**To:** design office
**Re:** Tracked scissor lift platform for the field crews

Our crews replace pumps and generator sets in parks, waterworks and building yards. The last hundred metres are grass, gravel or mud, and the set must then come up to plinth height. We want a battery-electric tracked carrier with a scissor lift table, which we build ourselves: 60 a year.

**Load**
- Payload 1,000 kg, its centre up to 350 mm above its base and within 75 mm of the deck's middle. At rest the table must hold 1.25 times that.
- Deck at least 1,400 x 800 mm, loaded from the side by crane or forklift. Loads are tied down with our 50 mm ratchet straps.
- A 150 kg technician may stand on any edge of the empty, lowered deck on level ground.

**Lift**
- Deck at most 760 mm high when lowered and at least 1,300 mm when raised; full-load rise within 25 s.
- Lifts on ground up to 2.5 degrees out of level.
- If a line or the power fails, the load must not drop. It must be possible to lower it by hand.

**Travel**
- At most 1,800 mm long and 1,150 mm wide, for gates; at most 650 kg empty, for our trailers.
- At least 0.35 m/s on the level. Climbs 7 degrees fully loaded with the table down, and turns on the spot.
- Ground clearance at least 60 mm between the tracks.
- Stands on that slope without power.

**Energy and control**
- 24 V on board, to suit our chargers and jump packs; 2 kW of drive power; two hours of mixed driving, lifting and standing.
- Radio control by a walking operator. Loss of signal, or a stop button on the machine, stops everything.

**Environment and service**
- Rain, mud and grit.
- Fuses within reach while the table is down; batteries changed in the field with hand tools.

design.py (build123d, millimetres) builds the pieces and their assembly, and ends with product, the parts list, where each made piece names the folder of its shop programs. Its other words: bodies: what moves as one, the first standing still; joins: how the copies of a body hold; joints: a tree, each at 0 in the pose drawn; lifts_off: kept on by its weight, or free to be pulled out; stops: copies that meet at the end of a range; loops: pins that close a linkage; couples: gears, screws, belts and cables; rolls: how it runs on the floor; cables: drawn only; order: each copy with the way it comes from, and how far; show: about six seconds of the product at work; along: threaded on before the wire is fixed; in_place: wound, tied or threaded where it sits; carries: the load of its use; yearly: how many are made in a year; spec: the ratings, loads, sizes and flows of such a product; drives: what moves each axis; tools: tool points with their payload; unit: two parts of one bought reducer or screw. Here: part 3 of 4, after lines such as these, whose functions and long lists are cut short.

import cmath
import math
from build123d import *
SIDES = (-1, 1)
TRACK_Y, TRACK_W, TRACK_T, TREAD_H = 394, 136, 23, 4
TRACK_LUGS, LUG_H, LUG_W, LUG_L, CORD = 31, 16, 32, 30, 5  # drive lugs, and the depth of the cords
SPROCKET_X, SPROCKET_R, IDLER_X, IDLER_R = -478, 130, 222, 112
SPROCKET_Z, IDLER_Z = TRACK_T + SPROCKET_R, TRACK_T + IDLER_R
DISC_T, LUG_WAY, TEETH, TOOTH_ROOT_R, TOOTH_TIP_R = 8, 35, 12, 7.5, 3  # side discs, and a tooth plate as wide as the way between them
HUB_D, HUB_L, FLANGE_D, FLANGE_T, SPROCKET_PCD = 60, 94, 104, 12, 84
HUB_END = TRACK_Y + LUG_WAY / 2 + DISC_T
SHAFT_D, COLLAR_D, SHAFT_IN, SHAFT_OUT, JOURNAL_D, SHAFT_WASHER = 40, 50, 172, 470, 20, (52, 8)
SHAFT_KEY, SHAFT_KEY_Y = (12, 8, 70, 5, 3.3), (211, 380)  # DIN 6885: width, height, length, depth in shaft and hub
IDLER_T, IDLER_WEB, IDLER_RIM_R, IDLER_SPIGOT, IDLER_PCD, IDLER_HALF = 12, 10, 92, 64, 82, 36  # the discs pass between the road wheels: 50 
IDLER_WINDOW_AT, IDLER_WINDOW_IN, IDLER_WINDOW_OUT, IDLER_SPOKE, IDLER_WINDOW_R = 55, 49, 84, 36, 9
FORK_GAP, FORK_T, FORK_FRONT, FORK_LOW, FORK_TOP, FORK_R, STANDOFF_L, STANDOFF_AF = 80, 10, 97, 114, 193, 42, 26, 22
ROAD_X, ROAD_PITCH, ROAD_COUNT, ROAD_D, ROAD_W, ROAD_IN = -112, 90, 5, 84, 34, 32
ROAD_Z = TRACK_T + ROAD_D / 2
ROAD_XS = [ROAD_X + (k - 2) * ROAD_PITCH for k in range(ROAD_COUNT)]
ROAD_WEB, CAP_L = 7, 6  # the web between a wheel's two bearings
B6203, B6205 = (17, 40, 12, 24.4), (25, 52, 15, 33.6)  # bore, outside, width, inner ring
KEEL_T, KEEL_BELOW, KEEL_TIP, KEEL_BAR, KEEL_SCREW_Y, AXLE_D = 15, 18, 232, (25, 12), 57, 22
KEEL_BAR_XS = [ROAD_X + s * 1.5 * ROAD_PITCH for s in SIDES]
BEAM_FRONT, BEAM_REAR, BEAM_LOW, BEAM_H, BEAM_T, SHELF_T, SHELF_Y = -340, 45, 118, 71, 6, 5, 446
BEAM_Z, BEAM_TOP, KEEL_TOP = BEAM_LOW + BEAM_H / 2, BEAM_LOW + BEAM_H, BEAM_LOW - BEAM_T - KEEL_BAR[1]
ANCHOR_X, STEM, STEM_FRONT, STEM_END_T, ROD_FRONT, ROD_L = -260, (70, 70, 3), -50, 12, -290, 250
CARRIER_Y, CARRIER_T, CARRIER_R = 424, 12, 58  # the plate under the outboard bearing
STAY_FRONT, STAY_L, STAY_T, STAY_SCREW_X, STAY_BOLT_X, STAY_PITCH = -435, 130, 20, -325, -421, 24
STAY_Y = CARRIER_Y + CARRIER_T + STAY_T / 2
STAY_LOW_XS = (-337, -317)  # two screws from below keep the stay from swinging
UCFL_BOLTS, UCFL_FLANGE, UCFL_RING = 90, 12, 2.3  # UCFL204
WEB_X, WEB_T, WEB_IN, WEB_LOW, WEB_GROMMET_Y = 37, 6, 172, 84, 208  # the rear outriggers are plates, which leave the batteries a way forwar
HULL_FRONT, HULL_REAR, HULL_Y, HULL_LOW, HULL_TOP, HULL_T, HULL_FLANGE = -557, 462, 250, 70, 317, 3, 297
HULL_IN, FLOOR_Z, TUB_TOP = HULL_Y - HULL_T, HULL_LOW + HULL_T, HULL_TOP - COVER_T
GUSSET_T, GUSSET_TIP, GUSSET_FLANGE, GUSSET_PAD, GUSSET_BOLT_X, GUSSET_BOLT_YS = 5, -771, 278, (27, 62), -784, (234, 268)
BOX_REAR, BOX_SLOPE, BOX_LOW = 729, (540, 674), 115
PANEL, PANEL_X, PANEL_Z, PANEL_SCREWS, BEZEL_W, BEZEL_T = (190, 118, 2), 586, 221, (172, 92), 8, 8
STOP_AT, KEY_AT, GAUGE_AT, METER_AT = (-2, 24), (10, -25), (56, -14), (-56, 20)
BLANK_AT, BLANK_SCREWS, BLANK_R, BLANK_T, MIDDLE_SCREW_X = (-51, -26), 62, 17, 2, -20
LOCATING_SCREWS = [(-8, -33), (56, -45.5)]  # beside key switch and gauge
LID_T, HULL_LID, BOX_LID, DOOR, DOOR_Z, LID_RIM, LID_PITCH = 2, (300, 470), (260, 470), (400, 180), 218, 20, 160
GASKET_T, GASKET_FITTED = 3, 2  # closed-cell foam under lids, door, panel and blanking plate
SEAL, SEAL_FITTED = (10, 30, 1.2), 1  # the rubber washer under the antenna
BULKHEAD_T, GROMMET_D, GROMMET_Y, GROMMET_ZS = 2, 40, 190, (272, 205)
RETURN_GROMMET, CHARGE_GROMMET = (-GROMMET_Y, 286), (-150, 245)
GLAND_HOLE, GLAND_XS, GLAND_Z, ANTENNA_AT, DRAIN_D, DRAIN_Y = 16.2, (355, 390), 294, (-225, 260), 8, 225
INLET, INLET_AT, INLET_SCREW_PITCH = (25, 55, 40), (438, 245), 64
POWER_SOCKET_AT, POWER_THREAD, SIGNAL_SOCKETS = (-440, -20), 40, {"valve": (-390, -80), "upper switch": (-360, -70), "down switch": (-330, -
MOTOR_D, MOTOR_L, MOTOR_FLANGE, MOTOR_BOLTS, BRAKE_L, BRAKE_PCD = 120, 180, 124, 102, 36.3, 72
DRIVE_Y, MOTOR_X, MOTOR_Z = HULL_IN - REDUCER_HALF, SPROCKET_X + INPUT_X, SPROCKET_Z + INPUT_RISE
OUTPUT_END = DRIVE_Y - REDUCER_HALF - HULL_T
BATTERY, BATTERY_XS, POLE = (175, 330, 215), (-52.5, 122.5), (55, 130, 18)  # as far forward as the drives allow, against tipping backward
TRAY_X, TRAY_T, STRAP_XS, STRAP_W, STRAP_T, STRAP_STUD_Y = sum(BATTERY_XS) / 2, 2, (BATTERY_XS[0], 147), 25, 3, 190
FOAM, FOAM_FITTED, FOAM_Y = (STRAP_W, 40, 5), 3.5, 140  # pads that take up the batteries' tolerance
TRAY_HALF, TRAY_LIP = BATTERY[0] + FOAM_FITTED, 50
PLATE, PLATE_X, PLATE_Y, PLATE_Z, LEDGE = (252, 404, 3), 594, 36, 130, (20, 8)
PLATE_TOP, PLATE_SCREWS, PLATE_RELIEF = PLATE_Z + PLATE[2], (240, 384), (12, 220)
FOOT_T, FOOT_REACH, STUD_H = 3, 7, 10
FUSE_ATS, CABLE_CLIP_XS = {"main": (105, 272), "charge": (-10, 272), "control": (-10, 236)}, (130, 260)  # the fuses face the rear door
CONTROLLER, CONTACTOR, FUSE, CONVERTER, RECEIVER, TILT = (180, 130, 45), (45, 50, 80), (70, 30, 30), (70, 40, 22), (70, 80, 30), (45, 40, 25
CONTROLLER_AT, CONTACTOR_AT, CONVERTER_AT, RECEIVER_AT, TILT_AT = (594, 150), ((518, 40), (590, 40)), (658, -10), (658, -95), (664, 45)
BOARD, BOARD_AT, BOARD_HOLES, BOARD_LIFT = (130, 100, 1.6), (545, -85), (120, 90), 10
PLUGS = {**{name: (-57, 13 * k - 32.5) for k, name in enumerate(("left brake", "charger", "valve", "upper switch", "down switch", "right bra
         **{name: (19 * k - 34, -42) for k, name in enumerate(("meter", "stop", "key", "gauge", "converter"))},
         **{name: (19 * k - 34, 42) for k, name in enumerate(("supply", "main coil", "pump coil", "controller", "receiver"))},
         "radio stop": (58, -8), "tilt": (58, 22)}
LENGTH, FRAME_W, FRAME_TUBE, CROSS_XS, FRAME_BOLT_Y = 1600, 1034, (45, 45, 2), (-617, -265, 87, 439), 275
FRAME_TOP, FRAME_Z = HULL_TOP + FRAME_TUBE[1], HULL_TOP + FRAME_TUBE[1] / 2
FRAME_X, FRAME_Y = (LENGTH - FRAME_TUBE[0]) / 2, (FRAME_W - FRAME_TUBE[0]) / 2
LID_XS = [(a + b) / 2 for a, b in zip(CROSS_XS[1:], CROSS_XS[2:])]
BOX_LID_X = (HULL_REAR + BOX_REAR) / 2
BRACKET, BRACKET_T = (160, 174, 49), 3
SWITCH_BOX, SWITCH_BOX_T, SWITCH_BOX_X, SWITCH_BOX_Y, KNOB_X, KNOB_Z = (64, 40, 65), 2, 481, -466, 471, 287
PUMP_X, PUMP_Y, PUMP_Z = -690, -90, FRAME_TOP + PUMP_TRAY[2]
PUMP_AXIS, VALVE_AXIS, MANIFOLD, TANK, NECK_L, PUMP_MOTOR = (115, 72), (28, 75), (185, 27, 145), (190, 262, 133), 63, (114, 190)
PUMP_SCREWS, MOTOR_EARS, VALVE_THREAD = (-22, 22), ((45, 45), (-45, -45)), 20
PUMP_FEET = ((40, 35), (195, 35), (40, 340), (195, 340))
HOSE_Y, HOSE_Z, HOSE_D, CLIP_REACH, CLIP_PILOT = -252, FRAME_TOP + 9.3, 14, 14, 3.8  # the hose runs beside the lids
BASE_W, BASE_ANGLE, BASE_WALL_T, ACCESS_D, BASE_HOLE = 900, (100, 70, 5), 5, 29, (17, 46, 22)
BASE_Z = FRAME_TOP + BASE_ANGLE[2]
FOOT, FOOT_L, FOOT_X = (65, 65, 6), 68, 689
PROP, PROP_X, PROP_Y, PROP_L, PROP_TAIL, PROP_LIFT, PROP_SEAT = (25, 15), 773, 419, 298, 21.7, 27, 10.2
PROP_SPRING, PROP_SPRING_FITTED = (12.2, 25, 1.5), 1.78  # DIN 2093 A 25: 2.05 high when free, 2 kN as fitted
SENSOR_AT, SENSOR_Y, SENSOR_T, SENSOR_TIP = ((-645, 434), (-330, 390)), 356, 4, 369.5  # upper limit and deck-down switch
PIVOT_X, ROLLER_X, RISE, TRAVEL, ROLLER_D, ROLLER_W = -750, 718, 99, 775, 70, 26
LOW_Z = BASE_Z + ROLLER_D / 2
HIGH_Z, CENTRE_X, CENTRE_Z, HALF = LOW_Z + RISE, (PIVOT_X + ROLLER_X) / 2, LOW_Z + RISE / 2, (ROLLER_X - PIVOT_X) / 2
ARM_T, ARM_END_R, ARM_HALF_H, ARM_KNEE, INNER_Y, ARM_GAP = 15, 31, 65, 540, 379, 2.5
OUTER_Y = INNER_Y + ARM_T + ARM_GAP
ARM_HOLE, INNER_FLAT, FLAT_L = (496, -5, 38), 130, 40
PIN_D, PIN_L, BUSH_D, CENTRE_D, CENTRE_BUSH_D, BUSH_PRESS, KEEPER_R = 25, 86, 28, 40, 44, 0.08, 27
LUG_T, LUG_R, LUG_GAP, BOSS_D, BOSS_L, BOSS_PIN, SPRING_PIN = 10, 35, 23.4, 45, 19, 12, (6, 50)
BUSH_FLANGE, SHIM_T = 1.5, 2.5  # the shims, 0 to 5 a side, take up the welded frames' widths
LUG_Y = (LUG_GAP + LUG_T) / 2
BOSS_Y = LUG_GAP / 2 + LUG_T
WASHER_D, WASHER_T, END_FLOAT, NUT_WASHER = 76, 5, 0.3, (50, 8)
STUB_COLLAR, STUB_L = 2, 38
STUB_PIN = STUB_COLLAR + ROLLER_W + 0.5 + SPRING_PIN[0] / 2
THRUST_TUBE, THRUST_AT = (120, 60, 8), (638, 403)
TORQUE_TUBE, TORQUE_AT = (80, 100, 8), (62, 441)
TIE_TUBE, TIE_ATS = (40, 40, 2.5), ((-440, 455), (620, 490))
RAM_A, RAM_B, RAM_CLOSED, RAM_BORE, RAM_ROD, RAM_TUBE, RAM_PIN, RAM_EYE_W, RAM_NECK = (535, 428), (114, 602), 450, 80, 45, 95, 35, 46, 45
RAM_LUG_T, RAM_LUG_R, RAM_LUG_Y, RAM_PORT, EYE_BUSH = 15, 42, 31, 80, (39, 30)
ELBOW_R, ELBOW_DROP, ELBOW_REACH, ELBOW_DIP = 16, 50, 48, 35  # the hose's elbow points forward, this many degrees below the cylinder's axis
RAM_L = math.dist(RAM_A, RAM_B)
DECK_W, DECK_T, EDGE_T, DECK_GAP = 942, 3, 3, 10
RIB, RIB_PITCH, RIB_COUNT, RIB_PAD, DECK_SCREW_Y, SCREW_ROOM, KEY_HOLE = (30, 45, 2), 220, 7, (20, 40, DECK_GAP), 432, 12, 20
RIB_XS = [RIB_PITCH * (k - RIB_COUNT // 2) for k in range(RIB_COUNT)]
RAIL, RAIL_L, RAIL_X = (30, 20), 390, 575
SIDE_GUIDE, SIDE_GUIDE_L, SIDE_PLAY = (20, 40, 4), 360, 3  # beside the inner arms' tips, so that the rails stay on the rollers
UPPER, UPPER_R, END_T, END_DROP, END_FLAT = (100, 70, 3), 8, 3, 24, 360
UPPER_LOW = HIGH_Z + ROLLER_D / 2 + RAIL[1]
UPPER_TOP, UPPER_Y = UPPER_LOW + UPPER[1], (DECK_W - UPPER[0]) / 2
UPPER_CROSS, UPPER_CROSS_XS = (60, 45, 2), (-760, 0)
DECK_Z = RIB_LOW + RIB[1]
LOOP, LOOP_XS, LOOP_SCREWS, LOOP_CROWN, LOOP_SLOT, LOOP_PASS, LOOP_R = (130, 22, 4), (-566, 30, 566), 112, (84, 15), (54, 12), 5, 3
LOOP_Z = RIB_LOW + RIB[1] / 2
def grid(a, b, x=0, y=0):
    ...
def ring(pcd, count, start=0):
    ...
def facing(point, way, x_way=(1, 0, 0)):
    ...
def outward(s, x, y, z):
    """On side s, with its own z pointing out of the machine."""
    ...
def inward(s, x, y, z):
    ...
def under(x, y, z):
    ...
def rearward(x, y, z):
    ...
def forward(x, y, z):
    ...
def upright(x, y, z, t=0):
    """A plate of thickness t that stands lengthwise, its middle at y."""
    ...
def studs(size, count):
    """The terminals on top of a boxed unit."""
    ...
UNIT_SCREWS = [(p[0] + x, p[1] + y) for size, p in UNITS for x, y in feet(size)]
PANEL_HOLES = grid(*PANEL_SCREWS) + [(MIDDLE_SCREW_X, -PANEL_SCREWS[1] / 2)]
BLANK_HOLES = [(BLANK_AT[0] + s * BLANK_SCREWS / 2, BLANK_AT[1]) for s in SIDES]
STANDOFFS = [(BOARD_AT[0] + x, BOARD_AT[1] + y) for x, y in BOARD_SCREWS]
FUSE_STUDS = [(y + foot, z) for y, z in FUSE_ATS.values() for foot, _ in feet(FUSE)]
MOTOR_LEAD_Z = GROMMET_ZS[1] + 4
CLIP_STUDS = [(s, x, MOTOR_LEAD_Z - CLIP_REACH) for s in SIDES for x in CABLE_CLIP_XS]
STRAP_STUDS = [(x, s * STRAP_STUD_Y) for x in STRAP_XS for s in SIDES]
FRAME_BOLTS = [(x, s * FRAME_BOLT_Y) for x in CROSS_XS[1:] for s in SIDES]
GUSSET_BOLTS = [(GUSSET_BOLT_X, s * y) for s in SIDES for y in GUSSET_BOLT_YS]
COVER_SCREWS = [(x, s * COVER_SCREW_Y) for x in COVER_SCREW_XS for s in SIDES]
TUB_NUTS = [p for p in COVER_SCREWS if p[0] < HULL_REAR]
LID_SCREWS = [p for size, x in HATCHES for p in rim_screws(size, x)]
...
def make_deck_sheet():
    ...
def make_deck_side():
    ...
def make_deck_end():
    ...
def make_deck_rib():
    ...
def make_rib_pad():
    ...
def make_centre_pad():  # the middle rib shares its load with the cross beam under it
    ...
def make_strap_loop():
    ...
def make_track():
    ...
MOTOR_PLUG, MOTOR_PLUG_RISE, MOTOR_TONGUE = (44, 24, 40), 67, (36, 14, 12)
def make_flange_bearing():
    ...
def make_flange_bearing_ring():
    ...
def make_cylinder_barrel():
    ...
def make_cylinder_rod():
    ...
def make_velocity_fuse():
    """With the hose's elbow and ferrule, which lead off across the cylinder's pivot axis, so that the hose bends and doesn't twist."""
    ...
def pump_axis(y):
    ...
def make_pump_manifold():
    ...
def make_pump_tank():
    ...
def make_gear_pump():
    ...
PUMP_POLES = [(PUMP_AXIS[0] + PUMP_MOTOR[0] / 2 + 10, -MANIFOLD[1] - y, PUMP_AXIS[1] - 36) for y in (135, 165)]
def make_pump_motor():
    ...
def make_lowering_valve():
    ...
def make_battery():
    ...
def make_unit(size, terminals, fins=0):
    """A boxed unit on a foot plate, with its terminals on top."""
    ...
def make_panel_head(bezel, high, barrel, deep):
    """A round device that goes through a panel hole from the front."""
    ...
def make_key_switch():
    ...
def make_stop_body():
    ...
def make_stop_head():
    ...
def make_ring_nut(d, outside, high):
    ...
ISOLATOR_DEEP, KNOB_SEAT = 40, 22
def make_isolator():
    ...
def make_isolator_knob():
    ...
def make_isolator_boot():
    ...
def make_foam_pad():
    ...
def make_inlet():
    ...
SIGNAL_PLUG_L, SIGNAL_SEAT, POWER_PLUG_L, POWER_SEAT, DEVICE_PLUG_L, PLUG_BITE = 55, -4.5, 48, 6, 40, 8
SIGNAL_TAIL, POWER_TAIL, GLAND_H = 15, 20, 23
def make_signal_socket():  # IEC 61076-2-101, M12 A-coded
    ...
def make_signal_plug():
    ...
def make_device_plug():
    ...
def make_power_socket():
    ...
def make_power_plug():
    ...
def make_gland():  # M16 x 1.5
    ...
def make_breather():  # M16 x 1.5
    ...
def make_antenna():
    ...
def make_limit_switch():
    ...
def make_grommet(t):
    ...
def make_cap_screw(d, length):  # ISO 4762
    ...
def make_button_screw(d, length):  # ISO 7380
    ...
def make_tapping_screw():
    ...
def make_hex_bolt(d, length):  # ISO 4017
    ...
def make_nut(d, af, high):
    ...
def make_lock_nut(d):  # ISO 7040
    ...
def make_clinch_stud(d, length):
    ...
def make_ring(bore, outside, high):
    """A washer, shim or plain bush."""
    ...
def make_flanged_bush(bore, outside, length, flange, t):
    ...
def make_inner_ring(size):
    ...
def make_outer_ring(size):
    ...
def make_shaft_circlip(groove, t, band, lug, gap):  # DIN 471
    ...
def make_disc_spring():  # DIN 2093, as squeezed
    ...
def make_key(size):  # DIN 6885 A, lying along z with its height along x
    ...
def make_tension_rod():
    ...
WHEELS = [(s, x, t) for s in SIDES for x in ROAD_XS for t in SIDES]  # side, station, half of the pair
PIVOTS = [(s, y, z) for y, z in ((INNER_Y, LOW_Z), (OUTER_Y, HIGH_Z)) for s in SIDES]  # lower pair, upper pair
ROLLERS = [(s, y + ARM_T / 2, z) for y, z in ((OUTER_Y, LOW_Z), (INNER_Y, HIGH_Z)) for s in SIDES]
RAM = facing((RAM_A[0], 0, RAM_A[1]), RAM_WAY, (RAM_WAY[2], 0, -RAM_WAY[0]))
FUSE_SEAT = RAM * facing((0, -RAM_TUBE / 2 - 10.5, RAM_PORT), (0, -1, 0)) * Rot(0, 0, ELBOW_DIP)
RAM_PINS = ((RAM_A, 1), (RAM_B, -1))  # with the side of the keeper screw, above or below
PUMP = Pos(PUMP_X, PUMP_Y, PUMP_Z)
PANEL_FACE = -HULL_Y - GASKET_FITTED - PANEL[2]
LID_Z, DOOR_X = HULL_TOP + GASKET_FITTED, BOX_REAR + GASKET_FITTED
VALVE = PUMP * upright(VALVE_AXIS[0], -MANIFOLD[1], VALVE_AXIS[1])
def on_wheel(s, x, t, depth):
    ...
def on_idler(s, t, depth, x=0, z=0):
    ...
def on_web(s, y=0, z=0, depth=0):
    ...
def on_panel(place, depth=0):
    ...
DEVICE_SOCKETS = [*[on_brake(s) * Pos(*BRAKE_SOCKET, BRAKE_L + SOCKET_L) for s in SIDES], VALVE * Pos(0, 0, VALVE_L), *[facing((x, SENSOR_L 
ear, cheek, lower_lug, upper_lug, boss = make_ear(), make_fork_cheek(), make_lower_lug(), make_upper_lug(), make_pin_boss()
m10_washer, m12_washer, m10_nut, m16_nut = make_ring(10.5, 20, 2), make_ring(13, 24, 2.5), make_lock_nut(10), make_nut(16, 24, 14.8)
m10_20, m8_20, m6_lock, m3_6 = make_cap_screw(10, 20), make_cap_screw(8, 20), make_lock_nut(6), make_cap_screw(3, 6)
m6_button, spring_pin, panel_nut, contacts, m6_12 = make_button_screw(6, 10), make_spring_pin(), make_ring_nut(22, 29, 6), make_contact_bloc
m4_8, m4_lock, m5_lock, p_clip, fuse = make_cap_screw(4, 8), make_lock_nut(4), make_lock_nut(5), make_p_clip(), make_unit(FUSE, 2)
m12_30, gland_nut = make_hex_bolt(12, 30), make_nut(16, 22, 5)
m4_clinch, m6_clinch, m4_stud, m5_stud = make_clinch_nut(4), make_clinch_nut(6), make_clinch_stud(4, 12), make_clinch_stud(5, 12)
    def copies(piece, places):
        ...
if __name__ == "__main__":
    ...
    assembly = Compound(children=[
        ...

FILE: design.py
        *copies(make_key(SHAFT_KEY), [outward(s, SPROCKET_X + SHAFT_D / 2 - SHAFT_KEY[3], y, SPROCKET_Z) for s in SIDES for y in SHAFT_KEY_Y]),  # Shaft key
        *copies(make_shaft_washer(), [inward(s, SPROCKET_X, OUTPUT_END, SPROCKET_Z) for s in SIDES]),  # Shaft washer
        *copies(make_hex_bolt(12, 90), [inward(s, SPROCKET_X, OUTPUT_END - SHAFT_WASHER[1], SPROCKET_Z) for s in SIDES]),  # Shaft bolt
        *copies(make_sprocket_hub(), [outward(s, SPROCKET_X, HUB_END - HUB_L, SPROCKET_Z) for s in SIDES]),  # Sprocket hub
        *copies(make_inner_disc(), [upright(SPROCKET_X, s * (TRACK_Y - (LUG_WAY + DISC_T) / 2), SPROCKET_Z, DISC_T) for s in SIDES]),  # Inner disc
        *copies(make_tooth_plate(), [upright(SPROCKET_X, s * TRACK_Y, SPROCKET_Z, LUG_WAY) for s in SIDES]),  # Tooth plate
        *copies(make_outer_disc(), [upright(SPROCKET_X, s * (HUB_END - DISC_T / 2), SPROCKET_Z, DISC_T) for s in SIDES]),  # Outer disc
        *copies(make_ring(8.4, 16, 1.6), [inward(s, SPROCKET_X + x, HUB_END - HUB_L + HUB_FLANGE, SPROCKET_Z + z) for s in SIDES for x, z in ring(SPROCKET_PCD, 6)]),  # Sprocket washer
        *copies(make_cap_screw(8, 65), [inward(s, SPROCKET_X + x, HUB_END - HUB_L + HUB_FLANGE - 1.6, SPROCKET_Z + z) for s in SIDES for x, z in ring(SPROCKET_PCD, 6)]),  # Sprocket screw
        *copies(make_shaft_circlip(37.5, 1.75, 4.4, 6, 5.6), [outward(s, SPROCKET_X, HUB_END + 0.15, SPROCKET_Z) for s in SIDES]),  # Sprocket circlip
        *copies(make_bearing_plate(), [upright(SPROCKET_X, s * (CARRIER_Y + CARRIER_T / 2), SPROCKET_Z, CARRIER_T) for s in SIDES]),  # Bearing plate
        *copies(make_bearing_stay(), [upright(STAY_FRONT, s * STAY_Y, BEAM_Z, STAY_T) for s in SIDES]),  # Bearing stay
        *copies(make_button_screw(8, 30), [outward(s, STAY_BOLT_X, STAY_Y + STAY_T / 2, SPROCKET_Z + k * STAY_PITCH) for s in SIDES for k in (-1, 0, 1)]),  # Plate screw
        *copies(m10_20, [Pos(STAY_SCREW_X, s * STAY_Y, BEAM_TOP + SHELF_T + 2) for s in SIDES]),  # Stay screw
        *copies(make_button_screw(10, 20), [under(x, s * STAY_Y, BEAM_LOW - BEAM_T) for s in SIDES for x in STAY_LOW_XS]),  # Lower stay screw
        *copies(m10_washer, [Pos(STAY_SCREW_X, s * STAY_Y, BEAM_TOP + SHELF_T) for s in SIDES]),  # Stay washer
        *copies(make_flange_bearing(), [outward(s, SPROCKET_X, CARRIER_Y + CARRIER_T, SPROCKET_Z) for s in SIDES]),  # Flange bearing
        *copies(make_flange_bearing_ring(), [outward(s, SPROCKET_X, CARRIER_Y + CARRIER_T, SPROCKET_Z) for s in SIDES]),  # Flange bearing ring
        *copies(m10_washer, [outward(s, SPROCKET_X, CARRIER_Y + CARRIER_T + UCFL_FLANGE, SPROCKET_Z + t * UCFL_BOLTS / 2) for s in SIDES for t in SIDES]),  # Bearing washer
        *copies(make_cap_screw(10, 25), [outward(s, SPROCKET_X, CARRIER_Y + CARRIER_T + UCFL_FLANGE + 2, SPROCKET_Z + t * UCFL_BOLTS / 2) for s in SIDES for t in SIDES]),  # Bearing screw
        # idlers
        *copies(make_fork_stem(), [Pos(STEM_FRONT, s * TRACK_Y, BEAM_Z) for s in SIDES]),  # Fork stem
        *copies(make_stem_end(), [forward(STEM_FRONT, s * TRACK_Y, BEAM_Z) for s in SIDES]),  # Stem end
        *copies(make_fork_bridge(), [rearward(FORK_FRONT, s * TRACK_Y, (FORK_LOW + FORK_TOP) / 2) for s in SIDES]),  # Fork bridge
        *copies(cheek, [upright(IDLER_X, s * TRACK_Y + t * (FORK_GAP + FORK_T) / 2, IDLER_Z, FORK_T) for s in SIDES for t in SIDES]),  # Fork cheek

        *copies(make_tension_rod(), [forward(ROD_FRONT, s * TRACK_Y, BEAM_Z) for s in SIDES]),  # Tension rod
        *copies(m16_nut, [p for s in SIDES for p in (forward(STEM_FRONT - STEM_END_T, s * TRACK_Y, BEAM_Z), rearward(ANCHOR_X + FORK_T, s * TRACK_Y, BEAM_Z), forward(ANCHOR_X, s * TRACK_Y, BEAM_Z))]),  # Tension nut
        *copies(make_idler_hub(), [on_idler(s, -1, 0) for s in SIDES]),  # Idler hub
        *copies(make_idler_disc(), [on_idler(s, t, LUG_WAY / 2) * Rot(0, 0, -t * IDLER_WINDOW_AT) for s in SIDES for t in SIDES]),  # Idler disc
        *copies(make_cap_screw(6, 65), [on_idler(s, s, LUG_WAY / 2 + IDLER_WEB, x, z) for s in SIDES for x, z in IDLER_BOLTS]),  # Idler screw
        *copies(m6_lock, [on_idler(s, -s, LUG_WAY / 2 + IDLER_WEB, x, z) for s in SIDES for x, z in IDLER_BOLTS]),  # Idler nut
        *copies(make_idler_axle(), [on_idler(s, -1, 0) for s in SIDES]),  # Idler axle
        *copies(make_inner_ring(B6205), [on_idler(s, t, IDLER_SEAT) for s in SIDES for t in SIDES]),  # Idler inner ring
        *copies(make_outer_ring(B6205), [on_idler(s, t, IDLER_SEAT) for s in SIDES for t in SIDES]),  # Idler outer ring
        *copies(make_idler_spacer(), [on_idler(s, t, IDLER_HALF) for s in SIDES for t in SIDES]),  # Idler spacer
        *copies(make_axle_standoff(), [on_idler(s, s, FORK_GAP / 2 + FORK_T) for s in SIDES]),  # Axle standoff
        *copies(make_hex_bolt(12, 55), [on_idler(s, s, FORK_GAP / 2 + FORK_T + STANDOFF_L) for s in SIDES]),  # Outer axle bolt
        *copies(m12_30, [on_idler(s, -s, FORK_GAP / 2 + FORK_T) for s in SIDES]),  # Inner axle bolt
        # road wheels and tracks
        *copies(make_keel(), [upright(ROAD_X, s * TRACK_Y, ROAD_Z, KEEL_T) for s in SIDES]),  # Keel
        *copies(make_keel_bar(), [Pos(x, s * TRACK_Y, KEEL_TOP) for s in SIDES for x in KEEL_BAR_XS]),  # Keel bar
        *copies(m10_20, [Pos(x, s * TRACK_Y + t * KEEL_SCREW_Y, BEAM_LOW + 2) for s in SIDES for x in KEEL_BAR_XS for t in SIDES]),  # Keel screw
        *copies(m10_washer, [Pos(x, s * TRACK_Y + t * KEEL_SCREW_Y, BEAM_LOW) for s in SIDES for x in KEEL_BAR_XS for t in SIDES]),  # Keel washer
        *copies(make_road_axle(), [outward(s, x, TRACK_Y, ROAD_Z) for s in SIDES for x in ROAD_XS]),  # Road axle
        *copies(make_road_wheel(), [on_wheel(*w, 0) for w in WHEELS]),  # Road wheel
        *copies(make_inner_ring(B6203), [on_wheel(*w, depth) for w in WHEELS for depth in WHEEL_SEATS]),  # Wheel inner ring
        *copies(make_outer_ring(B6203), [on_wheel(*w, depth) for w in WHEELS for depth in WHEEL_SEATS]),  # Wheel outer ring
        *copies(make_wheel_spacer(), [on_wheel(*w, B6203[2]) for w in WHEELS]),  # Wheel spacer
        *copies(make_wheel_cap(), [on_wheel(*w, CAP_SEAT) for w in WHEELS]),  # Wheel cap
        *copies(make_hex_bolt(10, 20), [on_wheel(*w, CAP_SEAT + CAP_L) for w in WHEELS]),  # Wheel bolt
        *copies(make_track(), [upright(0, s * TRACK_Y, 0) for s in SIDES]),  # Track
        # electrics
        *copies(make_battery(), [Pos(x, 0, FLOOR_Z + TRAY_T) for x in BATTERY_XS]),  # Battery
        *copies(make_battery_strap(), [Pos(x, 0, FLOOR_Z) for x in STRAP_XS]),  # Battery strap
        *copies(make_foam_pad(), [Pos(x, s * FOAM_Y, FLOOR_Z + TRAY_T + BATTERY[2] + FOAM_FITTED) for x in STRAP_XS for s in SIDES]),  # Strap pad
        *copies(make_foam_pad(), [way(TRAY_X + t * TRAY_HALF, s * FOAM_Y, FLOOR_Z + TRAY_LIP - FOAM[1] / 2 - 2) for t, way in zip(SIDES, (forward, rearward)) for s in SIDES]),  # Tray pad
        *copies(make_clinch_stud(6, 16), [Pos(x, y, HULL_LOW) for x, y in STRAP_STUDS]),  # Strap stud
        *copies(m6_lock, [Pos(x, y, FLOOR_Z + STRAP_T) for x, y in STRAP_STUDS]),  # Strap nut
        upright(INLET_AT[0], -HULL_Y, INLET_AT[1]) * make_inlet(),  # Charging inlet-1
        *copies(m4_8, [upright(x, -HULL_Y - 3, z) for x, z in INLET_SCREWS]),  # Inlet screw
        rearward(HULL_REAR, *FUSE_ATS["main"]) * fuse,  # Main fuse-1
        rearward(HULL_REAR, *FUSE_ATS["charge"]) * fuse,  # Charge fuse-1
        rearward(HULL_REAR, *FUSE_ATS["control"]) * fuse,  # Control fuse-1
        *copies(m4_stud, [rearward(HULL_REAR - BULKHEAD_T, y, z) for y, z in FUSE_STUDS]),  # Fuse stud
        *copies(m4_lock, [rearward(HULL_REAR + FOOT_T, y, z) for y, z in FUSE_STUDS]),  # Fuse nut
        *copies(p_clip, [facing((x, s * HULL_IN, MOTOR_LEAD_Z), (0, -s, 0), (0, 0, -1)) for s, x, _ in CLIP_STUDS]),  # Cable clip
        *copies(m5_stud, [inward(s, x, HULL_Y, z) for s, x, z in CLIP_STUDS]),  # Clip stud
        *copies(m5_lock, [inward(s, x, HULL_IN - 1.6, z) for s, x, z in CLIP_STUDS]),  # Clip nut
        Pos(0, 0, PLATE_Z) * make_electrics_plate(),  # Electrics plate-1
        *copies(make_cap_screw(5, 10), [Pos(x, y, PLATE_TOP) for x, y in grid(*PLATE_SCREWS, PLATE_X, PLATE_Y)]),  # Ledge screw
        Pos(*CONTROLLER_AT, PLATE_TOP) * make_unit(CONTROLLER, 5, 4),  # Motor controller-1
        *copies(make_unit(CONTACTOR, 2), [Pos(*p, PLATE_TOP) for p in CONTACTOR_AT]),  # Contactor
        Pos(*CONVERTER_AT, PLATE_TOP) * make_unit(CONVERTER, 2),  # DC converter-1
        Pos(*RECEIVER_AT, PLATE_TOP) * make_unit(RECEIVER, 4),  # Radio receiver-1
        Pos(*TILT_AT, PLATE_TOP) * make_unit(TILT, 1),  # Tilt switch-1
        *copies(m4_8, [Pos(x, y, PLATE_TOP + FOOT_T) for x, y in UNIT_SCREWS]),  # Unit screw
        *copies(m4_clinch, [under(x, y, PLATE_Z) for x, y in UNIT_SCREWS]),  # Unit nut
        *copies(make_nut(3, 5.5, BOARD_LIFT), [Pos(x, y, PLATE_TOP) for x, y in STANDOFFS]),  # Board standoff
        Pos(*BOARD_AT, PLATE_TOP + BOARD_LIFT) * make_logic_board(),  # Logic board-1
        *copies(make_cap_screw(3, 8), [under(x, y, PLATE_Z) for x, y in STANDOFFS]),  # Standoff screw
        *copies(m3_6, [Pos(x, y, PLATE_TOP + BOARD_LIFT + BOARD[2]) for x, y in STANDOFFS]),  # Board screw
        rearward(BOX_REAR + SEAL_FITTED, *ANTENNA_AT) * make_antenna(),  # Antenna-1
        rearward(BOX_REAR, *ANTENNA_AT) * make_ring(*SEAL),  # Antenna seal-1
        forward(BOX_REAR - HULL_T, *ANTENNA_AT) * make_nut(10, 14, 4),  # Antenna nut-1
        on_panel((0, 0), PANEL[2]) * make_panel(),  # Panel-1
        on_panel((0, 0), PANEL[2] + GASKET_FITTED) * make_panel_gasket(),  # Panel gasket-1
        *copies(make_cap_screw(4, 10), [on_panel(p) for p in PANEL_HOLES]),  # Panel screw
        *copies(m3_6, [on_panel(p) for p in LOCATING_SCREWS]),  # Locating screw
        *copies(m4_clinch, [inward(-1, PANEL_X + x, HULL_IN, PANEL_Z + z) for x, z in PANEL_HOLES]),  # Panel nut
        on_panel(BLANK_AT) * make_blanking_gasket(),  # Blanking gasket-1
        on_panel(BLANK_AT, -GASKET_FITTED) * make_blanking_plate(),  # Blanking plate-1
        *copies(m4_8, [on_panel(p, -GASKET_FITTED - BLANK_T) for p in BLANK_HOLES]),  # Blanking screw
        *copies(m4_clinch, [inward(-1, PANEL_X + x, HULL_Y + GASKET_FITTED, PANEL_Z + z) for x, z in BLANK_HOLES]),  # Blanking nut
        on_panel(STOP_AT) * make_stop_body(),  # Stop button-1
        on_panel(STOP_AT) * make_stop_head(),  # Stop head-1
        on_panel(STOP_AT) * contacts,  # Stop contacts-1
        on_panel(KEY_AT) * make_key_switch(),  # Key switch-1
        on_panel(KEY_AT) * contacts,  # Key contacts-1
        on_panel(METER_AT) * make_panel_head(40, 6, 22, 30),  # Hour meter-1
        on_panel(STOP_AT, PANEL[2] + 6) * panel_nut,  # Stop nut-1
        on_panel(KEY_AT, PANEL[2] + 6) * panel_nut,  # Key nut-1
        on_panel(METER_AT, PANEL[2] + 6) * panel_nut,  # Meter nut-1
        on_panel(GAUGE_AT) * make_panel_head(57, 8, 52, 40),  # Battery gauge-1
        on_panel(GAUGE_AT, PANEL[2] + 6) * make_ring_nut(52, 59, 6),  # Gauge nut-1
        *copies(make_grommet(BULKHEAD_T), [rearward(HULL_REAR, y, z) for y, z in BULKHEAD_GROMMETS]),  # Bulkhead grommet
        *copies(make_grommet(WEB_T), [on_web(s, WEB_GROMMET_Y, z, WEB_T) for s in SIDES for z in GROMMET_ZS]),  # Web grommet
        *copies(make_gland(), [outward(-1, x, HULL_Y, GLAND_Z) for x in GLAND_XS]),  # Cable gland
        *copies(gland_nut, [inward(-1, x, HULL_IN, GLAND_Z) for x in GLAND_XS]),  # Gland nut
        outward(1, GLAND_XS[1], HULL_Y, GLAND_Z) * make_breather(),  # Breather-1
        inward(1, GLAND_XS[1], HULL_IN, GLAND_Z) * gland_nut,  # Breather nut-1
        # cover, lids and connectors; the seals that sockets, glands and panel devices have in their own flanges are not drawn
        Pos(0, 0, TUB_TOP) * make_hull_cover(),  # Hull cover-1
        *copies(m6_button, [Pos(x, y, HULL_TOP) for x, y in COVER_SCREWS]),  # Cover screw
        *copies(m6_clinch, [under(x, y, TUB_TOP - HULL_T) for x, y in COVER_SCREWS]),  # Cover nut
        *copies(make_hull_gasket(), [Pos(x, 0, HULL_TOP) for x in LID_XS]),  # Hull gasket
        *copies(make_hull_lid(), [Pos(x, 0, LID_Z) for x in LID_XS]),  # Hull lid
        Pos(BOX_LID_X, 0, HULL_TOP) * make_box_gasket(),  # Box gasket-1
        Pos(BOX_LID_X, 0, LID_Z) * make_box_lid(),  # Box lid-1
        *copies(m6_button, [Pos(x, y, LID_Z + LID_T) for x, y in LID_SCREWS]),  # Lid screw
        *copies(m6_clinch, [under(x, y, TUB_TOP) for x, y in LID_SCREWS]),  # Lid nut
        rearward(BOX_REAR, 0, DOOR_Z) * make_door_gasket(),  # Door gasket-1
        rearward(DOOR_X, 0, DOOR_Z) * make_rear_door(),  # Rear door-1
        *copies(m6_12, [rearward(DOOR_X + LID_T, y, z) for y, z in DOOR_SCREWS]),  # Door screw
        *copies(m6_clinch, [forward(BOX_REAR - HULL_T, y, z) for y, z in DOOR_SCREWS]),  # Door nut
        Pos(*POWER_SOCKET_AT, HULL_TOP) * make_power_socket(),  # Power socket-1
        under(*POWER_SOCKET_AT, TUB_TOP) * make_nut(POWER_THREAD, 50, 6),  # Power socket nut-1
        Pos(*POWER_SOCKET_AT, HULL_TOP + POWER_SEAT) * make_power_plug(),  # Power plug-1
        *copies(make_signal_socket(), [Pos(x, y, HULL_TOP) for x, y in SIGNAL_SOCKETS.values()]),  # Signal socket
        *copies(make_nut(16, 19, 3), [under(x, y, TUB_TOP) for x, y in SIGNAL_SOCKETS.values()]),  # Signal socket nut
        *copies(make_signal_plug(), [Pos(x, y, HULL_TOP + SIGNAL_SEAT) for x, y in SIGNAL_SOCKETS.values()]),  # Signal plug
        *copies(make_device_plug(), [end * Pos(0, 0, -PLUG_BITE) for end in DEVICE_SOCKETS]),  # Device plug
        # carrier frame
        *copies(make_frame_side(), [Pos(0, s * FRAME_Y, FRAME_Z) * Rot(0, 0, 90 + 90 * s) for s in SIDES]),  # Frame side
        *copies(make_frame_end(), [Pos(s * FRAME_X, 0, FRAME_Z) * Rot(0, 0, 90 * s) for s in SIDES]),  # Frame end
        *copies(make_frame_cross_tube(), [Pos(x, 0, FRAME_Z) * Rot(0, 0, 90) for x in CROSS_XS[:3]]),  # Frame cross tube
        Pos(CROSS_XS[3], 0, FRAME_Z) * Rot(0, 0, 90) * make_rear_cross_tube(),  # Rear cross tube-1
        *copies(make_frame_sleeve(), [Pos(x, y, HULL_TOP) for x, y in FRAME_BOLTS + GUSSET_BOLTS]),  # Frame sleeve
        *copies(make_foot_sleeve(), [Pos(t * FOOT_X, s * FRAME_Y, HULL_TOP) for s in SIDES for t in SIDES]),  # Foot sleeve
        Pos(0, 0, FRAME_TOP) * make_pump_tray(),  # Pump tray-1
        Pos(-LENGTH / 2, 0, HULL_TOP - BRACKET[2]) * make_front_bracket(),  # Front bracket-1
        Pos(SWITCH_BOX_X, SWITCH_BOX_Y, HULL_TOP) * make_switch_box(),  # Switch box-1
        upright(KNOB_X, SWITCH_BOX_Y + SWITCH_BOX_T, KNOB_Z) * make_isolator(),  # Isolator-1
        upright(KNOB_X, SWITCH_BOX_Y + SWITCH_BOX_T, KNOB_Z) * make_isolator_boot(),  # Isolator boot-1
        upright(KNOB_X, SWITCH_BOX_Y, KNOB_Z) * make_ring_nut(20, 26, 5),  # Isolator nut-1
        upright(KNOB_X, SWITCH_BOX_Y + SWITCH_BOX_T - KNOB_SEAT, KNOB_Z) * make_isolator_knob(),  # Isolator knob-1
        *copies(make_hex_bolt(10, 65), [Pos(x, y, FRAME_TOP) for x, y in FRAME_BOLTS] + [under(x, y, HULL_TOP - GUSSET_T) for x, y in GUSSET_BOLTS]),  # Frame bolt
        *copies(m10_nut, [under(x, y, TUB_TOP - HULL_T) for x, y in FRAME_BOLTS] + [Pos(x, y, FRAME_TOP) for x, y in GUSSET_BOLTS]),  # Frame nut
        # power unit
        PUMP * make_pump_manifold(),  # Pump manifold-1
        PUMP * make_pump_tank(),  # Oil tank-1
        PUMP * make_gear_pump(),  # Gear pump-1
        PUMP * make_pump_motor(),  # Pump motor-1
        VALVE * make_lowering_valve(),  # Lowering valve-1
        *copies(make_cap_screw(8, 90), [PUMP * pump_axis(80) * Pos(x, 0, 0) for x in PUMP_SCREWS]),  # Gear pump screw
        *copies(make_cap_screw(6, 16), [PUMP * pump_axis(-MANIFOLD[1] - 6) * Pos(p) * Rot(180, 0, 0) for p in MOTOR_EARS]),  # Pump motor screw
        *copies(m6_button, [PUMP * Pos(x, y, FOOT_T) for x, y in PUMP_FEET]),  # Pump screw
        *copies(m6_clinch, [under(PUMP_X + x, PUMP_Y + y, FRAME_TOP) for x, y in PUMP_FEET]),  # Pump nut
        *copies(p_clip, [Pos(x, HOSE_Y, FRAME_TOP) * Rot(0, 0, 90) for x in CROSS_XS[1:3]]),  # Hose clip
        *copies(make_tapping_screw(), [Pos(x, HOSE_Y + CLIP_REACH, FRAME_TOP + 1.6) for x in CROSS_XS[1:3]]),  # Clip screw
        # lift base
        Pos(0, -BASE_W / 2, FRAME_TOP) * make_left_base_angle(),  # Left base angle-1
        Pos(0, BASE_W / 2, FRAME_TOP) * Rot(0, 0, 180) * make_right_base_angle(),  # Right base angle-1
        *copies(make_base_wall(), [rearward(x, 0, FRAME_TOP) for x in (-LENGTH / 2, LENGTH / 2 - BASE_WALL_T)]),  # Base wall
        *copies(make_base_foot(), [Pos(t * FOOT_X, s * BASE_W / 2, FRAME_TOP) * Rot(0, 0, 90 - 90 * s) for s in SIDES for t in SIDES]),  # Base foot
        *copies(make_hex_bolt(12, 70), [Pos(t * FOOT_X, s * FRAME_Y, FRAME_TOP + FOOT[2] + 2.5) for s in SIDES for t in SIDES]),  # Foot bolt
        *copies(m12_washer, [Pos(t * FOOT_X, s * FRAME_Y, FRAME_TOP + FOOT[2]) for s in SIDES for t in SIDES]),  # Foot washer
        *copies(make_lock_nut(12), [under(t * FOOT_X, s * FRAME_Y, HULL_TOP) for s in SIDES for t in SIDES]),  # Foot nut
        *copies(lower_lug, [upright(PIVOT_X, s * (INNER_Y + t * LUG_Y), LOW_Z, LUG_T) for s in SIDES for t in SIDES]),  # Lower lug
        *copies(boss, [inward(s, PIVOT_X, y - BOSS_Y, z) * Rot(0, 0, 90 * (z == LOW_Z)) for s, y, z in PIVOTS]),  # Pin boss
        *copies(make_rest_pad(), [Pos(CENTRE_X + x, s * y, BASE_Z) for s in SIDES for x, y in ((FLAT_L / 2 - ARM_KNEE, OUTER_Y), (INNER_FLAT, INNER_Y))]),  # Rest pad
        *copies(make_sensor_bracket(), [upright(x, -SENSOR_Y, BASE_Z, SENSOR_T) for x, _ in SENSOR_AT]),  # Switch bracket
        *copies(make_limit_switch(), [upright(x, -SENSOR_TIP, z) for x, z in SENSOR_AT]),  # Limit switch
        *copies(make_nut(12, 17, 4), [facing((x, t * SENSOR_T / 2 - SENSOR_Y, z), (0, t, 0)) for x, z in SENSOR_AT for t in SIDES]),  # Switch nut
        *copies(make_prop_pin(), [Pos(PROP_X, s * PROP_Y, BASE_Z) for s in SIDES]),  # Prop pin
        *copies(make_prop(), [Pos(PROP_X, s * PROP_Y, BASE_Z + PROP_LIFT) * Rot(0, 0, -90 * s) for s in SIDES]),  # Service prop
        *copies(make_disc_spring(), [Pos(PROP_X, s * PROP_Y, BASE_Z + PROP_LIFT + PROP[1]) for s in SIDES]),  # Prop spring
        *copies(m12_30, [Pos(PROP_X, s * PROP_Y, BASE_Z + PROP_LIFT + PROP[1] + PROP_SPRING_FITTED) for s in SIDES]),  # Prop bolt
        # scissor
        *copies(make_outer_arm(), [upright(CENTRE_X, s * OUTER_Y, CENTRE_Z, ARM_T) for s in SIDES]),  # Outer arm
        Pos(THRUST_AT[0], 0, THRUST_AT[1]) * make_thrust_tube(),  # Thrust tube-1
        *copies(make_barrel_lug(), [upright(RAM_A[0], s * RAM_LUG_Y, RAM_A[1], RAM_LUG_T) for s in SIDES]),  # Barrel lug
        *copies(make_inner_arm(), [upright(CENTRE_X, s * INNER_Y, CENTRE_Z, ARM_T) for s in SIDES]),  # Inner arm
        Pos(TORQUE_AT[0], 0, TORQUE_AT[1]) * make_torque_tube(),  # Torque tube-1
        *copies(make_tie_tube(), [Pos(x, 0, z) for x, z in TIE_ATS]),  # Tie tube
        *copies(make_rod_lug(), [upright(RAM_B[0], s * RAM_LUG_Y, RAM_B[1], RAM_LUG_T) for s in SIDES]),  # Rod lug
        *copies(make_flanged_bush(PIN_D, BUSH_D + BUSH_PRESS, 16.5, 35, BUSH_FLANGE), [outward(s, PIVOT_X, y + ARM_T / 2, z) for s, y, z in PIVOTS]),  # Pivot bush
        *copies(make_ring(PIN_D, 35, SHIM_T), [outward(s, PIVOT_X, y + ARM_T / 2 + BUSH_FLANGE + 0.1, z) for s, y, z in PIVOTS]),  # Thrust shim
        *copies(make_pivot_pin(), [outward(s, PIVOT_X, y - BOSS_Y - BOSS_PIN - PIN_HOLE, z) * Rot(0, 0, 90 * (z == LOW_Z)) for s, y, z in PIVOTS]),  # Pivot pin
        *copies(spring_pin, [Pos(PIVOT_X, s * (y - BOSS_Y - BOSS_PIN), z + 5) if z == LOW_Z else rearward(PIVOT_X + 2, s * (y - BOSS_Y - BOSS_PIN), z) for s, y, z in PIVOTS]),  # Pivot spring pin
        *copies(make_flanged_bush(CENTRE_D, CENTRE_BUSH_D + BUSH_PRESS, 16, 52, 2), [inward(s, CENTRE_X, OUTER_Y - ARM_T / 2, CENTRE_Z) for s in SIDES]),  # Centre bush
        *copies(make_centre_pin(), [outward(s, CENTRE_X, INNER_Y + ARM_T / 2, CENTRE_Z) for s in SIDES]),  # Centre pin
        *copies(make_centre_washer(), [outward(s, CENTRE_X, INNER_Y + ARM_T / 2 + CENTRE_L, CENTRE_Z) for s in SIDES]),  # Centre washer
        *copies(make_hex_bolt(16, 70), [outward(s, CENTRE_X, INNER_Y + ARM_T / 2 + CENTRE_L + WASHER_T, CENTRE_Z) for s in SIDES]),  # Centre bolt
        *copies(make_centre_nut_washer(), [inward(s, CENTRE_X, INNER_Y - ARM_T / 2, CENTRE_Z) for s in SIDES]),  # Centre nut washer
        *copies(make_lock_nut(16), [inward(s, CENTRE_X, INNER_Y - ARM_T / 2 - NUT_WASHER[1], CENTRE_Z) for s in SIDES]),  # Centre nut
        *copies(make_roller_stub(), [outward(s, ROLLER_X, y, z) * Rot(0, 0, 90) for s, y, z in ROLLERS]),  # Roller stub
        *copies(make_roller(), [outward(s, ROLLER_X, y + STUB_COLLAR + 0.2, z) for s, y, z in ROLLERS]),  # Roller
        *copies(make_ring(PIN_D, BUSH_D + BUSH_PRESS, 25), [outward(s, ROLLER_X, y + STUB_COLLAR + 0.7, z) for s, y, z in ROLLERS]),  # Roller bush
        *copies(spring_pin, [Pos(ROLLER_X, s * (y + STUB_PIN), z) for s, y, z in ROLLERS]),  # Roller spring pin
        RAM * make_cylinder_barrel(),  # Cylinder barrel-1
        RAM * Pos(0, 0, RAM_L - RAM_CLOSED) * make_cylinder_rod(),  # Cylinder rod-1
        *copies(make_ring(RAM_PIN, EYE_BUSH[0] + BUSH_PRESS, EYE_BUSH[1]), [upright(x, 0, z, EYE_BUSH[1]) for (x, z), _ in RAM_PINS]),  # Eye bush
        FUSE_SEAT * make_velocity_fuse(),  # Velocity fuse-1
        *copies(make_cylinder_pin(), [inward(-1, x, RAM_GRIP / 2, z) * Rot(0, 0, 90 * t) for (x, z), t in RAM_PINS]),  # Cylinder pin
        *copies(make_cap_screw(6, 20), [upright(x, -RAM_GRIP / 2 - PIN_HEAD[1], z + t * KEEPER_R) for (x, z), t in RAM_PINS]),  # Keeper screw
        *copies(make_shaft_circlip(33, 1.5, 3.9, 5.6, 5), [outward(1, x, RAM_GROOVE - RAM_GRIP / 2 + 0.05, z) for (x, z), _ in RAM_PINS]),  # Cylinder circlip
        # deck
        *copies(make_upper_beam(), [Pos(0, s * UPPER_Y, UPPER_LOW + UPPER[1] / 2) * Rot(0, 0, 90 - 90 * s) for s in SIDES]),  # Upper beam

        *copies(make_upper_end(), [rearward(x, 0, UPPER_LOW) for x in (-LENGTH / 2, LENGTH / 2 - END_T)]),  # Upper end
        *copies(make_upper_cross_beam(), [Pos(x, 0, UPPER_TOP - UPPER_R - UPPER_CROSS[1] / 2) for x in UPPER_CROSS_XS]),  # Upper cross beam
        *copies(make_roller_rail(), [Pos(RAIL_X, s * (INNER_Y + ARM_T / 2 + STUB_COLLAR + ROLLER_W / 2), UPPER_LOW) for s in SIDES]),  # Roller rail
        *copies(make_side_guide(), [Pos(RAIL_X, s * (INNER_Y - ARM_T / 2 - SIDE_PLAY - SIDE_GUIDE[2]), UPPER_LOW) * Rot(180, 0, 90 + 90 * s) for s in SIDES]),  # Side guide
        *copies(upper_lug, [upright(PIVOT_X, s * (OUTER_Y + t * LUG_Y), HIGH_Z, LUG_T) for s in SIDES for t in SIDES]),  # Upper lug
        Pos(0, 0, DECK_Z) * make_deck_sheet(),  # Deck sheet-1
        *copies(make_deck_side(), [inward(s, 0, DECK_W / 2, LOOP_Z) for s in SIDES]),  # Deck side
        *copies(make_deck_end(), [rearward(x, 0, LOOP_Z) for x in (-LENGTH / 2, LENGTH / 2 - EDGE_T)]),  # Deck end
        *copies(make_deck_rib(), [Pos(x, 0, LOOP_Z) for x in RIB_XS]),  # Deck rib
        *copies(make_rib_pad(), [Pos(x, s * DECK_SCREW_Y, UPPER_TOP) for x in RIB_XS for s in SIDES]),  # Rib pad
        Pos(0, 0, UPPER_TOP - UPPER_R) * make_centre_pad(),  # Centre pad-1
        *copies(make_cap_screw(8, 16), [under(x, s * DECK_SCREW_Y, UPPER_TOP - UPPER[2]) for x in RIB_XS for s in SIDES]),  # Deck screw
        *copies(make_strap_loop(), [outward(s, x, DECK_W / 2, LOOP_Z) for s in SIDES for x in LOOP_XS]),  # Strap loop
        *copies(m6_12, [outward(s, x + t * LOOP_SCREWS / 2, DECK_W / 2 + LOOP[2], LOOP_Z) for s in SIDES for x in LOOP_XS for t in SIDES]),  # Loop screw
        *copies(m6_clinch, [inward(s, x + t * LOOP_SCREWS / 2, DECK_W / 2 - EDGE_T, LOOP_Z) for s in SIDES for x in LOOP_XS for t in SIDES]),  # Loop nut
    ])


# The product

YELLOW, BLACK, DARK = "#f3cf10 paint", "#161618 paint", "#2c2c2f paint"
S235, S355, C45, POM = "mild steel S235", "structural steel S355", "steel C45", "acetal (POM)"
SIDE_NAMES = ("left", "right")
UP, DOWN, FRONT, REAR, LEFT, RIGHT = [0, 0, 1], [0, 0, -1], [-1, 0, 0], [1, 0, 0], [0, -1, 0], [0, 1, 0]


def made(material, finish, *names):
    return {name: {"folder": name.lower().replace(" ", "_"), "material": material, "finish": finish} for name in names}


def standard(name, *pieces, **words):
    return {piece: {"bought": name, **words} for piece in pieces}


def part(material, finish, grams, *threads, **words):
    return {"material": material, "finish": finish, "grams": grams, **({"threads": list(threads)} if threads else {}), **words}


def unit(name, parts):
    return {piece: {"bought": name, **words} for piece, words in parts.items()}


def thread(male, d, pitch, start, end, x=0, y=0):
    return {"male": male, "d": d, "pitch": pitch, "from": [x, y, start], "to": [x, y, end]}


def port(d, pitch, x, z, start, end):
    return {"male": False, "d": d, "pitch": pitch, "from": [x, start, z], "to": [x, end, z]}


def some(name, *numbers):
    return [f"{name}-{k}" for k in numbers]


def every(name, count):
    return some(name, *range(1, count + 1))


def one(*names):
    return [f"{name}-1" for name in names]


def share(k, name, count=1):
    """The copies of a piece that belong to side or set k, if each has so many."""
    return some(name, *range(k * count + 1, (k + 1) * count + 1))


def join(kind, these, those):
    return [[a, b, kind] for a in these for b in those]


def pairs(kind, these, those):
    return [[a, b, kind] for a, b in zip(these, those)]


def put(copies, way=None, travel=100):
    return {"put": copies, **({"from": way, "travel": travel} if way else {})}


def steer(copies, *moves):
    return {"put": copies, "path": list(moves)}


def group(name, *steps):
    return {"group": name, "steps": list(steps)}


def hinge(name, on, at, axis=RIGHT, moves=None, **words):
    return {"name": name, "type": "hinge", "on": on, "moves": moves or name, "at": list(at), "axis": axis, **words}


def on_track(k, joint, wheel):
    return {"follows": joint, "drive": f"{SIDE_NAMES[k]} sprocket", "between": [wheel, f"Tooth plate-{k + 1}"], "belt": f"Track-{k + 1}"}


def drive_to(x):
    return {"roll": x, **{f"{side} sprocket": math.degrees(x / (SPROCKET_R + CORD)) for side in SIDE_NAMES}}


def lead(d, *corners, finish="black rubber"):
    """A cable on the frame along straight runs, with bends of 3.2 diameters' radius between them."""
    points = [Vector(c) for c in corners]
    ways = [(b - a).normalized() for a, b in zip(points, points[1:])]
    through = [(points[0], ways[0])]
    for corner, come, go in zip(points[1:], ways, ways[1:]):
        reach = 3.2 * d * math.tan(math.radians(come.get_angle(go)) / 2)
        through += [(corner - come * reach, come), (corner + go * reach, go)]
    return {"d": d, "finish": finish, "through": [["frame", list(p), list(w)] for p, w in through + [(points[-1], ways[-1])]]}


def from_plug(name, d, level, *corners):
    """A lead that rises from a plug of the logic board to its level."""
    x, y = BOARD_AT[0] + PLUGS[name][0], BOARD_AT[1] + PLUGS[name][1]
    return lead(d, (x, y, PLATE_TOP + BOARD_LIFT + BOARD[2]), (x, y, level), *[tuple(own if c is None else c for c, own in zip(corner, (x, y, level))) for corner in corners], finish=GREY)


def terminals(size, at, count):
    return [(at[0] + x, at[1] + y, PLATE_TOP + size[2] + STUD_H) for x, y in studs(size, count)]


# Cable ways
RED, GREY = "red rubber", "grey rubber"
POLE_Z, POLE_XS = FLOOR_Z + TRAY_T + BATTERY[2] + POLE[2] - 3, [x + POLE[0] for x in BATTERY_XS]  # plus on the right, minus on the left
FUSE_X, FUSE_Z, CONTROL_Z = HULL_REAR + FUSE[2] + 6, FUSE_ATS["main"][1], FUSE_ATS["control"][1]
MAIN_FUSE_YS, SMALL_FUSE_YS = ([FUSE_ATS[name][0] + y for y, _ in studs(FUSE, 2)] for name in ("main", "charge"))
ISOLATOR_Y, INLET_BACK = SWITCH_BOX_Y + SWITCH_BOX_T + ISOLATOR_DEEP, INLET[2] - HULL_Y
PLUS_IN, RIGHT_OUT, SIGNAL_IN, LEFT_OUT, MINUS_IN = terminals(CONTROLLER, CONTROLLER_AT, 5)
(MAIN_IN, MAIN_OUT), (PUMP_IN, PUMP_OUT) = (terminals(CONTACTOR, at, 2) for at in CONTACTOR_AT)
CONVERTER_IN, CONVERTER_OUT = terminals(CONVERTER, CONVERTER_AT, 2)
RADIO_OUT, RADIO_STOP, RADIO_SUPPLY, RADIO_AERIAL = terminals(RECEIVER, RECEIVER_AT, 4)
TILT_OUT, = terminals(TILT, TILT_AT, 1)
MOTOR_PLUG_X, MOTOR_PLUG_Z, MOTOR_LANE, BRAKE_LEAD_Z = MOTOR_X + MOTOR_L + MOTOR_PLUG[2], MOTOR_Z + MOTOR_PLUG_RISE, GROMMET_Y + 6, GROMMET_ZS[1] - 8
CROSSING_X, PUMP_LEAD_Z = (MOTOR_PLUG_X + BATTERY_XS[0] - BATTERY[0] / 2) / 2, GROMMET_ZS[0] - 6  # between the brakes and the front battery
PUMP_STUDS = [(PUMP_X + x, PUMP_Y + y, PUMP_Z + z) for x, y, z in PUMP_POLES]
LEFT_BRAKE_END, RIGHT_BRAKE_END, VALVE_END, UPPER_END, DOWN_END = (tuple((end * Pos(0, 0, DEVICE_PLUG_L - PLUG_BITE)).position) for end in DEVICE_SOCKETS)
FUSE_TIP = Plane(FUSE_SEAT * facing((0, ELBOW_REACH, ELBOW_DROP), (0, -1, 0)))


def motor_lead(s, *start):
    wall, web = s * (HULL_IN - HOSE_Z + FRAME_TOP), s * (WEB_GROMMET_Y + 6)
    return lead(14, *start, (380, s * MOTOR_LANE, MOTOR_LEAD_Z), (300, wall, MOTOR_LEAD_Z), (110, wall, MOTOR_LEAD_Z), (62, web, MOTOR_LEAD_Z), (-10, web, MOTOR_LEAD_Z),
                (MOTOR_PLUG_X + 30, s * DRIVE_Y, MOTOR_PLUG_Z), (MOTOR_PLUG_X, s * DRIVE_Y, MOTOR_PLUG_Z), finish="orange rubber")


def brake_lead(s, end):
    web = s * (WEB_GROMMET_Y - 9)
    return from_plug(f"{SIDE_NAMES[s > 0]} brake", 4, BRAKE_LEAD_Z, (None, s * DRIVE_Y, None), (240, s * DRIVE_Y, None), (180, web, None), (-60, web, None), (end[0] + 15, *end[1:]), end)


def pump_leads(t, level, stud, finish, *start):
    """One of the pump's two cores: to the power socket in the cover, and from its plug to the pump motor."""
    x, y = (c + 5 * t for c in POWER_SOCKET_AT)
    return [lead(9, *start, (start[-1][0], MOTOR_LANE, level), (240, MOTOR_LANE, level), (180, WEB_GROMMET_Y, level), (CROSSING_X, WEB_GROMMET_Y, level), (CROSSING_X, y, level),
                 *[(CROSSING_X - 100, y, PUMP_LEAD_Z)] * (level != PUMP_LEAD_Z), (x, y, PUMP_LEAD_Z), (x, y, HULL_TOP - POWER_TAIL), finish=finish),
            lead(9, (x, y, HULL_TOP + POWER_SEAT + POWER_PLUG_L), (x, y, stud[2]), (x, *stud[1:]), stud, finish=finish)]


def lift_leads(name, k, level, *corners):
    """From the board along the left wall to a signal socket in the cover, and from its plug to the valve or a switch."""
    (x, y), high, low, cross = SIGNAL_SOCKETS[name], RETURN_GROMMET[1] - 6 + 4 * k, PUMP_LEAD_Z + 4 * k, CROSSING_X - 5 * k
    rear, web = 5 * k - GROMMET_Y, 5 * k - WEB_GROMMET_Y
    return [from_plug(name, 4, high, (None, rear, None), (240, rear, None), (180, web, None), (10, web, None), (-50, web, low), (cross, web, low), (cross, y, low), (x, y, low), (x, y, HULL_TOP - SIGNAL_TAIL)),
            lead(4, (x, y, HULL_TOP + SIGNAL_SEAT + SIGNAL_PLUG_L), (x, y, level), *corners, finish=GREY)]


def under_pump(name, k, y, end):
    """Over the hose, then under the pump motor to a device in front of it."""
    x, over, below = SIGNAL_SOCKETS[name][0], PUMP_Z + 35, PUMP_Z + 7
    return lift_leads(name, k, over, (x, y, over), (x, y, below), (end[0], y, below), (end[0], y, end[2]), end)


def panel_lead(name, place, deep):
    x, z = PANEL_X + place[0], PANEL_Z + place[1]
    return from_plug(name, 3, z, (x, -150, None), (x, PANEL_FACE + deep, None))


def wheel_bearing(j, k):
    return [f"Wheel {name} ring-{2 * j + k}" for name in ("inner", "outer")]


def track_unit(k, s):
    """The groups that are built aside for one side."""
    side, out, inner = SIDE_NAMES[k], [0, s, 0], [0, -s, 0]
    halves = list(zip(range(2 * k, 2 * k + 2), (LEFT, RIGHT)))
    wheels = [(j, [0, t, 0]) for j, (own, _, t) in enumerate(WHEELS) if own == s]
    return [
        group(f"{side} gearmotor", put(share(k, "Motor stator") + share(k, "Motor rotor")), put(share(k, "Motor key") + share(k, "Brake key"), RIGHT, 30),
              put(share(k, "Brake body") + share(k, "Brake disc"), REAR), put(share(k, "Brake screw", 3), REAR),
              put(share(k, "Reducer housing") + share(k, "Reducer output") + share(k, "Reducer input"), FRONT), put(share(k, "Motor screw", 4), REAR, 300)),
        group(f"{side} shaft", put(share(k, "Drive shaft")), put(share(k, "Shaft key", 2), REAR, 30)),
        group(f"{side} sprocket", put(share(k, "Sprocket hub")), *[put(share(k, name), out) for name in ("Inner disc", "Tooth plate", "Outer disc")],
              put(share(k, "Sprocket washer", 6), inner), put(share(k, "Sprocket screw", 6), inner)),
        group(f"{side} outboard bearing", put(share(k, "Bearing plate")), put(share(k, "Bearing stay"), out), put(share(k, "Plate screw", 3), out),
              put(share(k, "Flange bearing") + share(k, "Flange bearing ring"), out), put(share(k, "Bearing washer", 2), out), put(share(k, "Bearing screw", 2), out)),
        group(f"{side} idler", put(share(k, "Idler hub")), put(share(k, "Idler axle"), out),
              *[put(share(j, "Idler inner ring") + share(j, "Idler outer ring"), way) for j, way in halves], *[put(share(j, name), way) for name in ("Idler disc", "Idler spacer") for j, way in halves],
              put(share(k, "Idler screw", 3), out), put(share(k, "Idler nut", 3), inner)),
        group(f"{side} tensioner", put([f"@{side} fork"]), put([f"@{side} idler"], REAR, 300), put(share(k, "Axle standoff"), out), put(share(k, "Outer axle bolt"), out), put(share(k, "Inner axle bolt"), inner),
              put(share(k, "Tension rod"), FRONT), put(some("Tension nut", 3 * k + 1), FRONT, 260), put(some("Tension nut", 3 * k + 2), FRONT)),
        *[group(f"road wheel {j + 1}", put(share(j, "Road wheel")), put(wheel_bearing(j, 1), [-c for c in way]), put(share(j, "Wheel spacer"), way), put(wheel_bearing(j, 2), way)) for j, way in wheels],
        group(f"{side} bogie", put([f"@{side} keel"]), put(share(k, "Road axle", ROAD_COUNT), out, 120), *[put([f"@road wheel {j + 1}"], way) for j, way in wheels],
              *[put([f"{name}-{j + 1}" for j, own in wheels if own == way], way) for name in ("Wheel cap", "Wheel bolt") for way in (LEFT, RIGHT)]),
    ]


def each_side(steps):
    """steps(k, out, inner) for the left side, then for the right."""
    return [step for k, s in enumerate(SIDES) for step in steps(k, [0, s, 0], [0, -s, 0])]


REDUCER = "hypoid reducer 100:1, size 75, hollow output 40, 350 N m rated, 700 N m peak, sealed"
MOTOR = "brushless permanent-magnet motor 24 V 1 kW 3000 rpm, 3.2 N m rated, 6 N m peak, with Hall sensors and a keyed, latching plug for 100 A"
POWER_UNIT = "hydraulic power unit 24 V 1.6 kW, 3 L/min, 5 L tank, with check valve, relief valve sealed at 110 bar, and throttled lowering valve with hand release"
ROAD_WHEELS, RIB_PADS = range(len(WHEELS)), 2 * RIB_COUNT
FROM_BELOW, FROM_LEFT, FROM_RIGHT = every("Cover nut", len(TUB_NUTS)) + every("Strap stud", 4), some("Clip stud", 1, 2), some("Clip stud", 3, 4)
TUB_CLINCHES = FROM_BELOW + FROM_LEFT + FROM_RIGHT
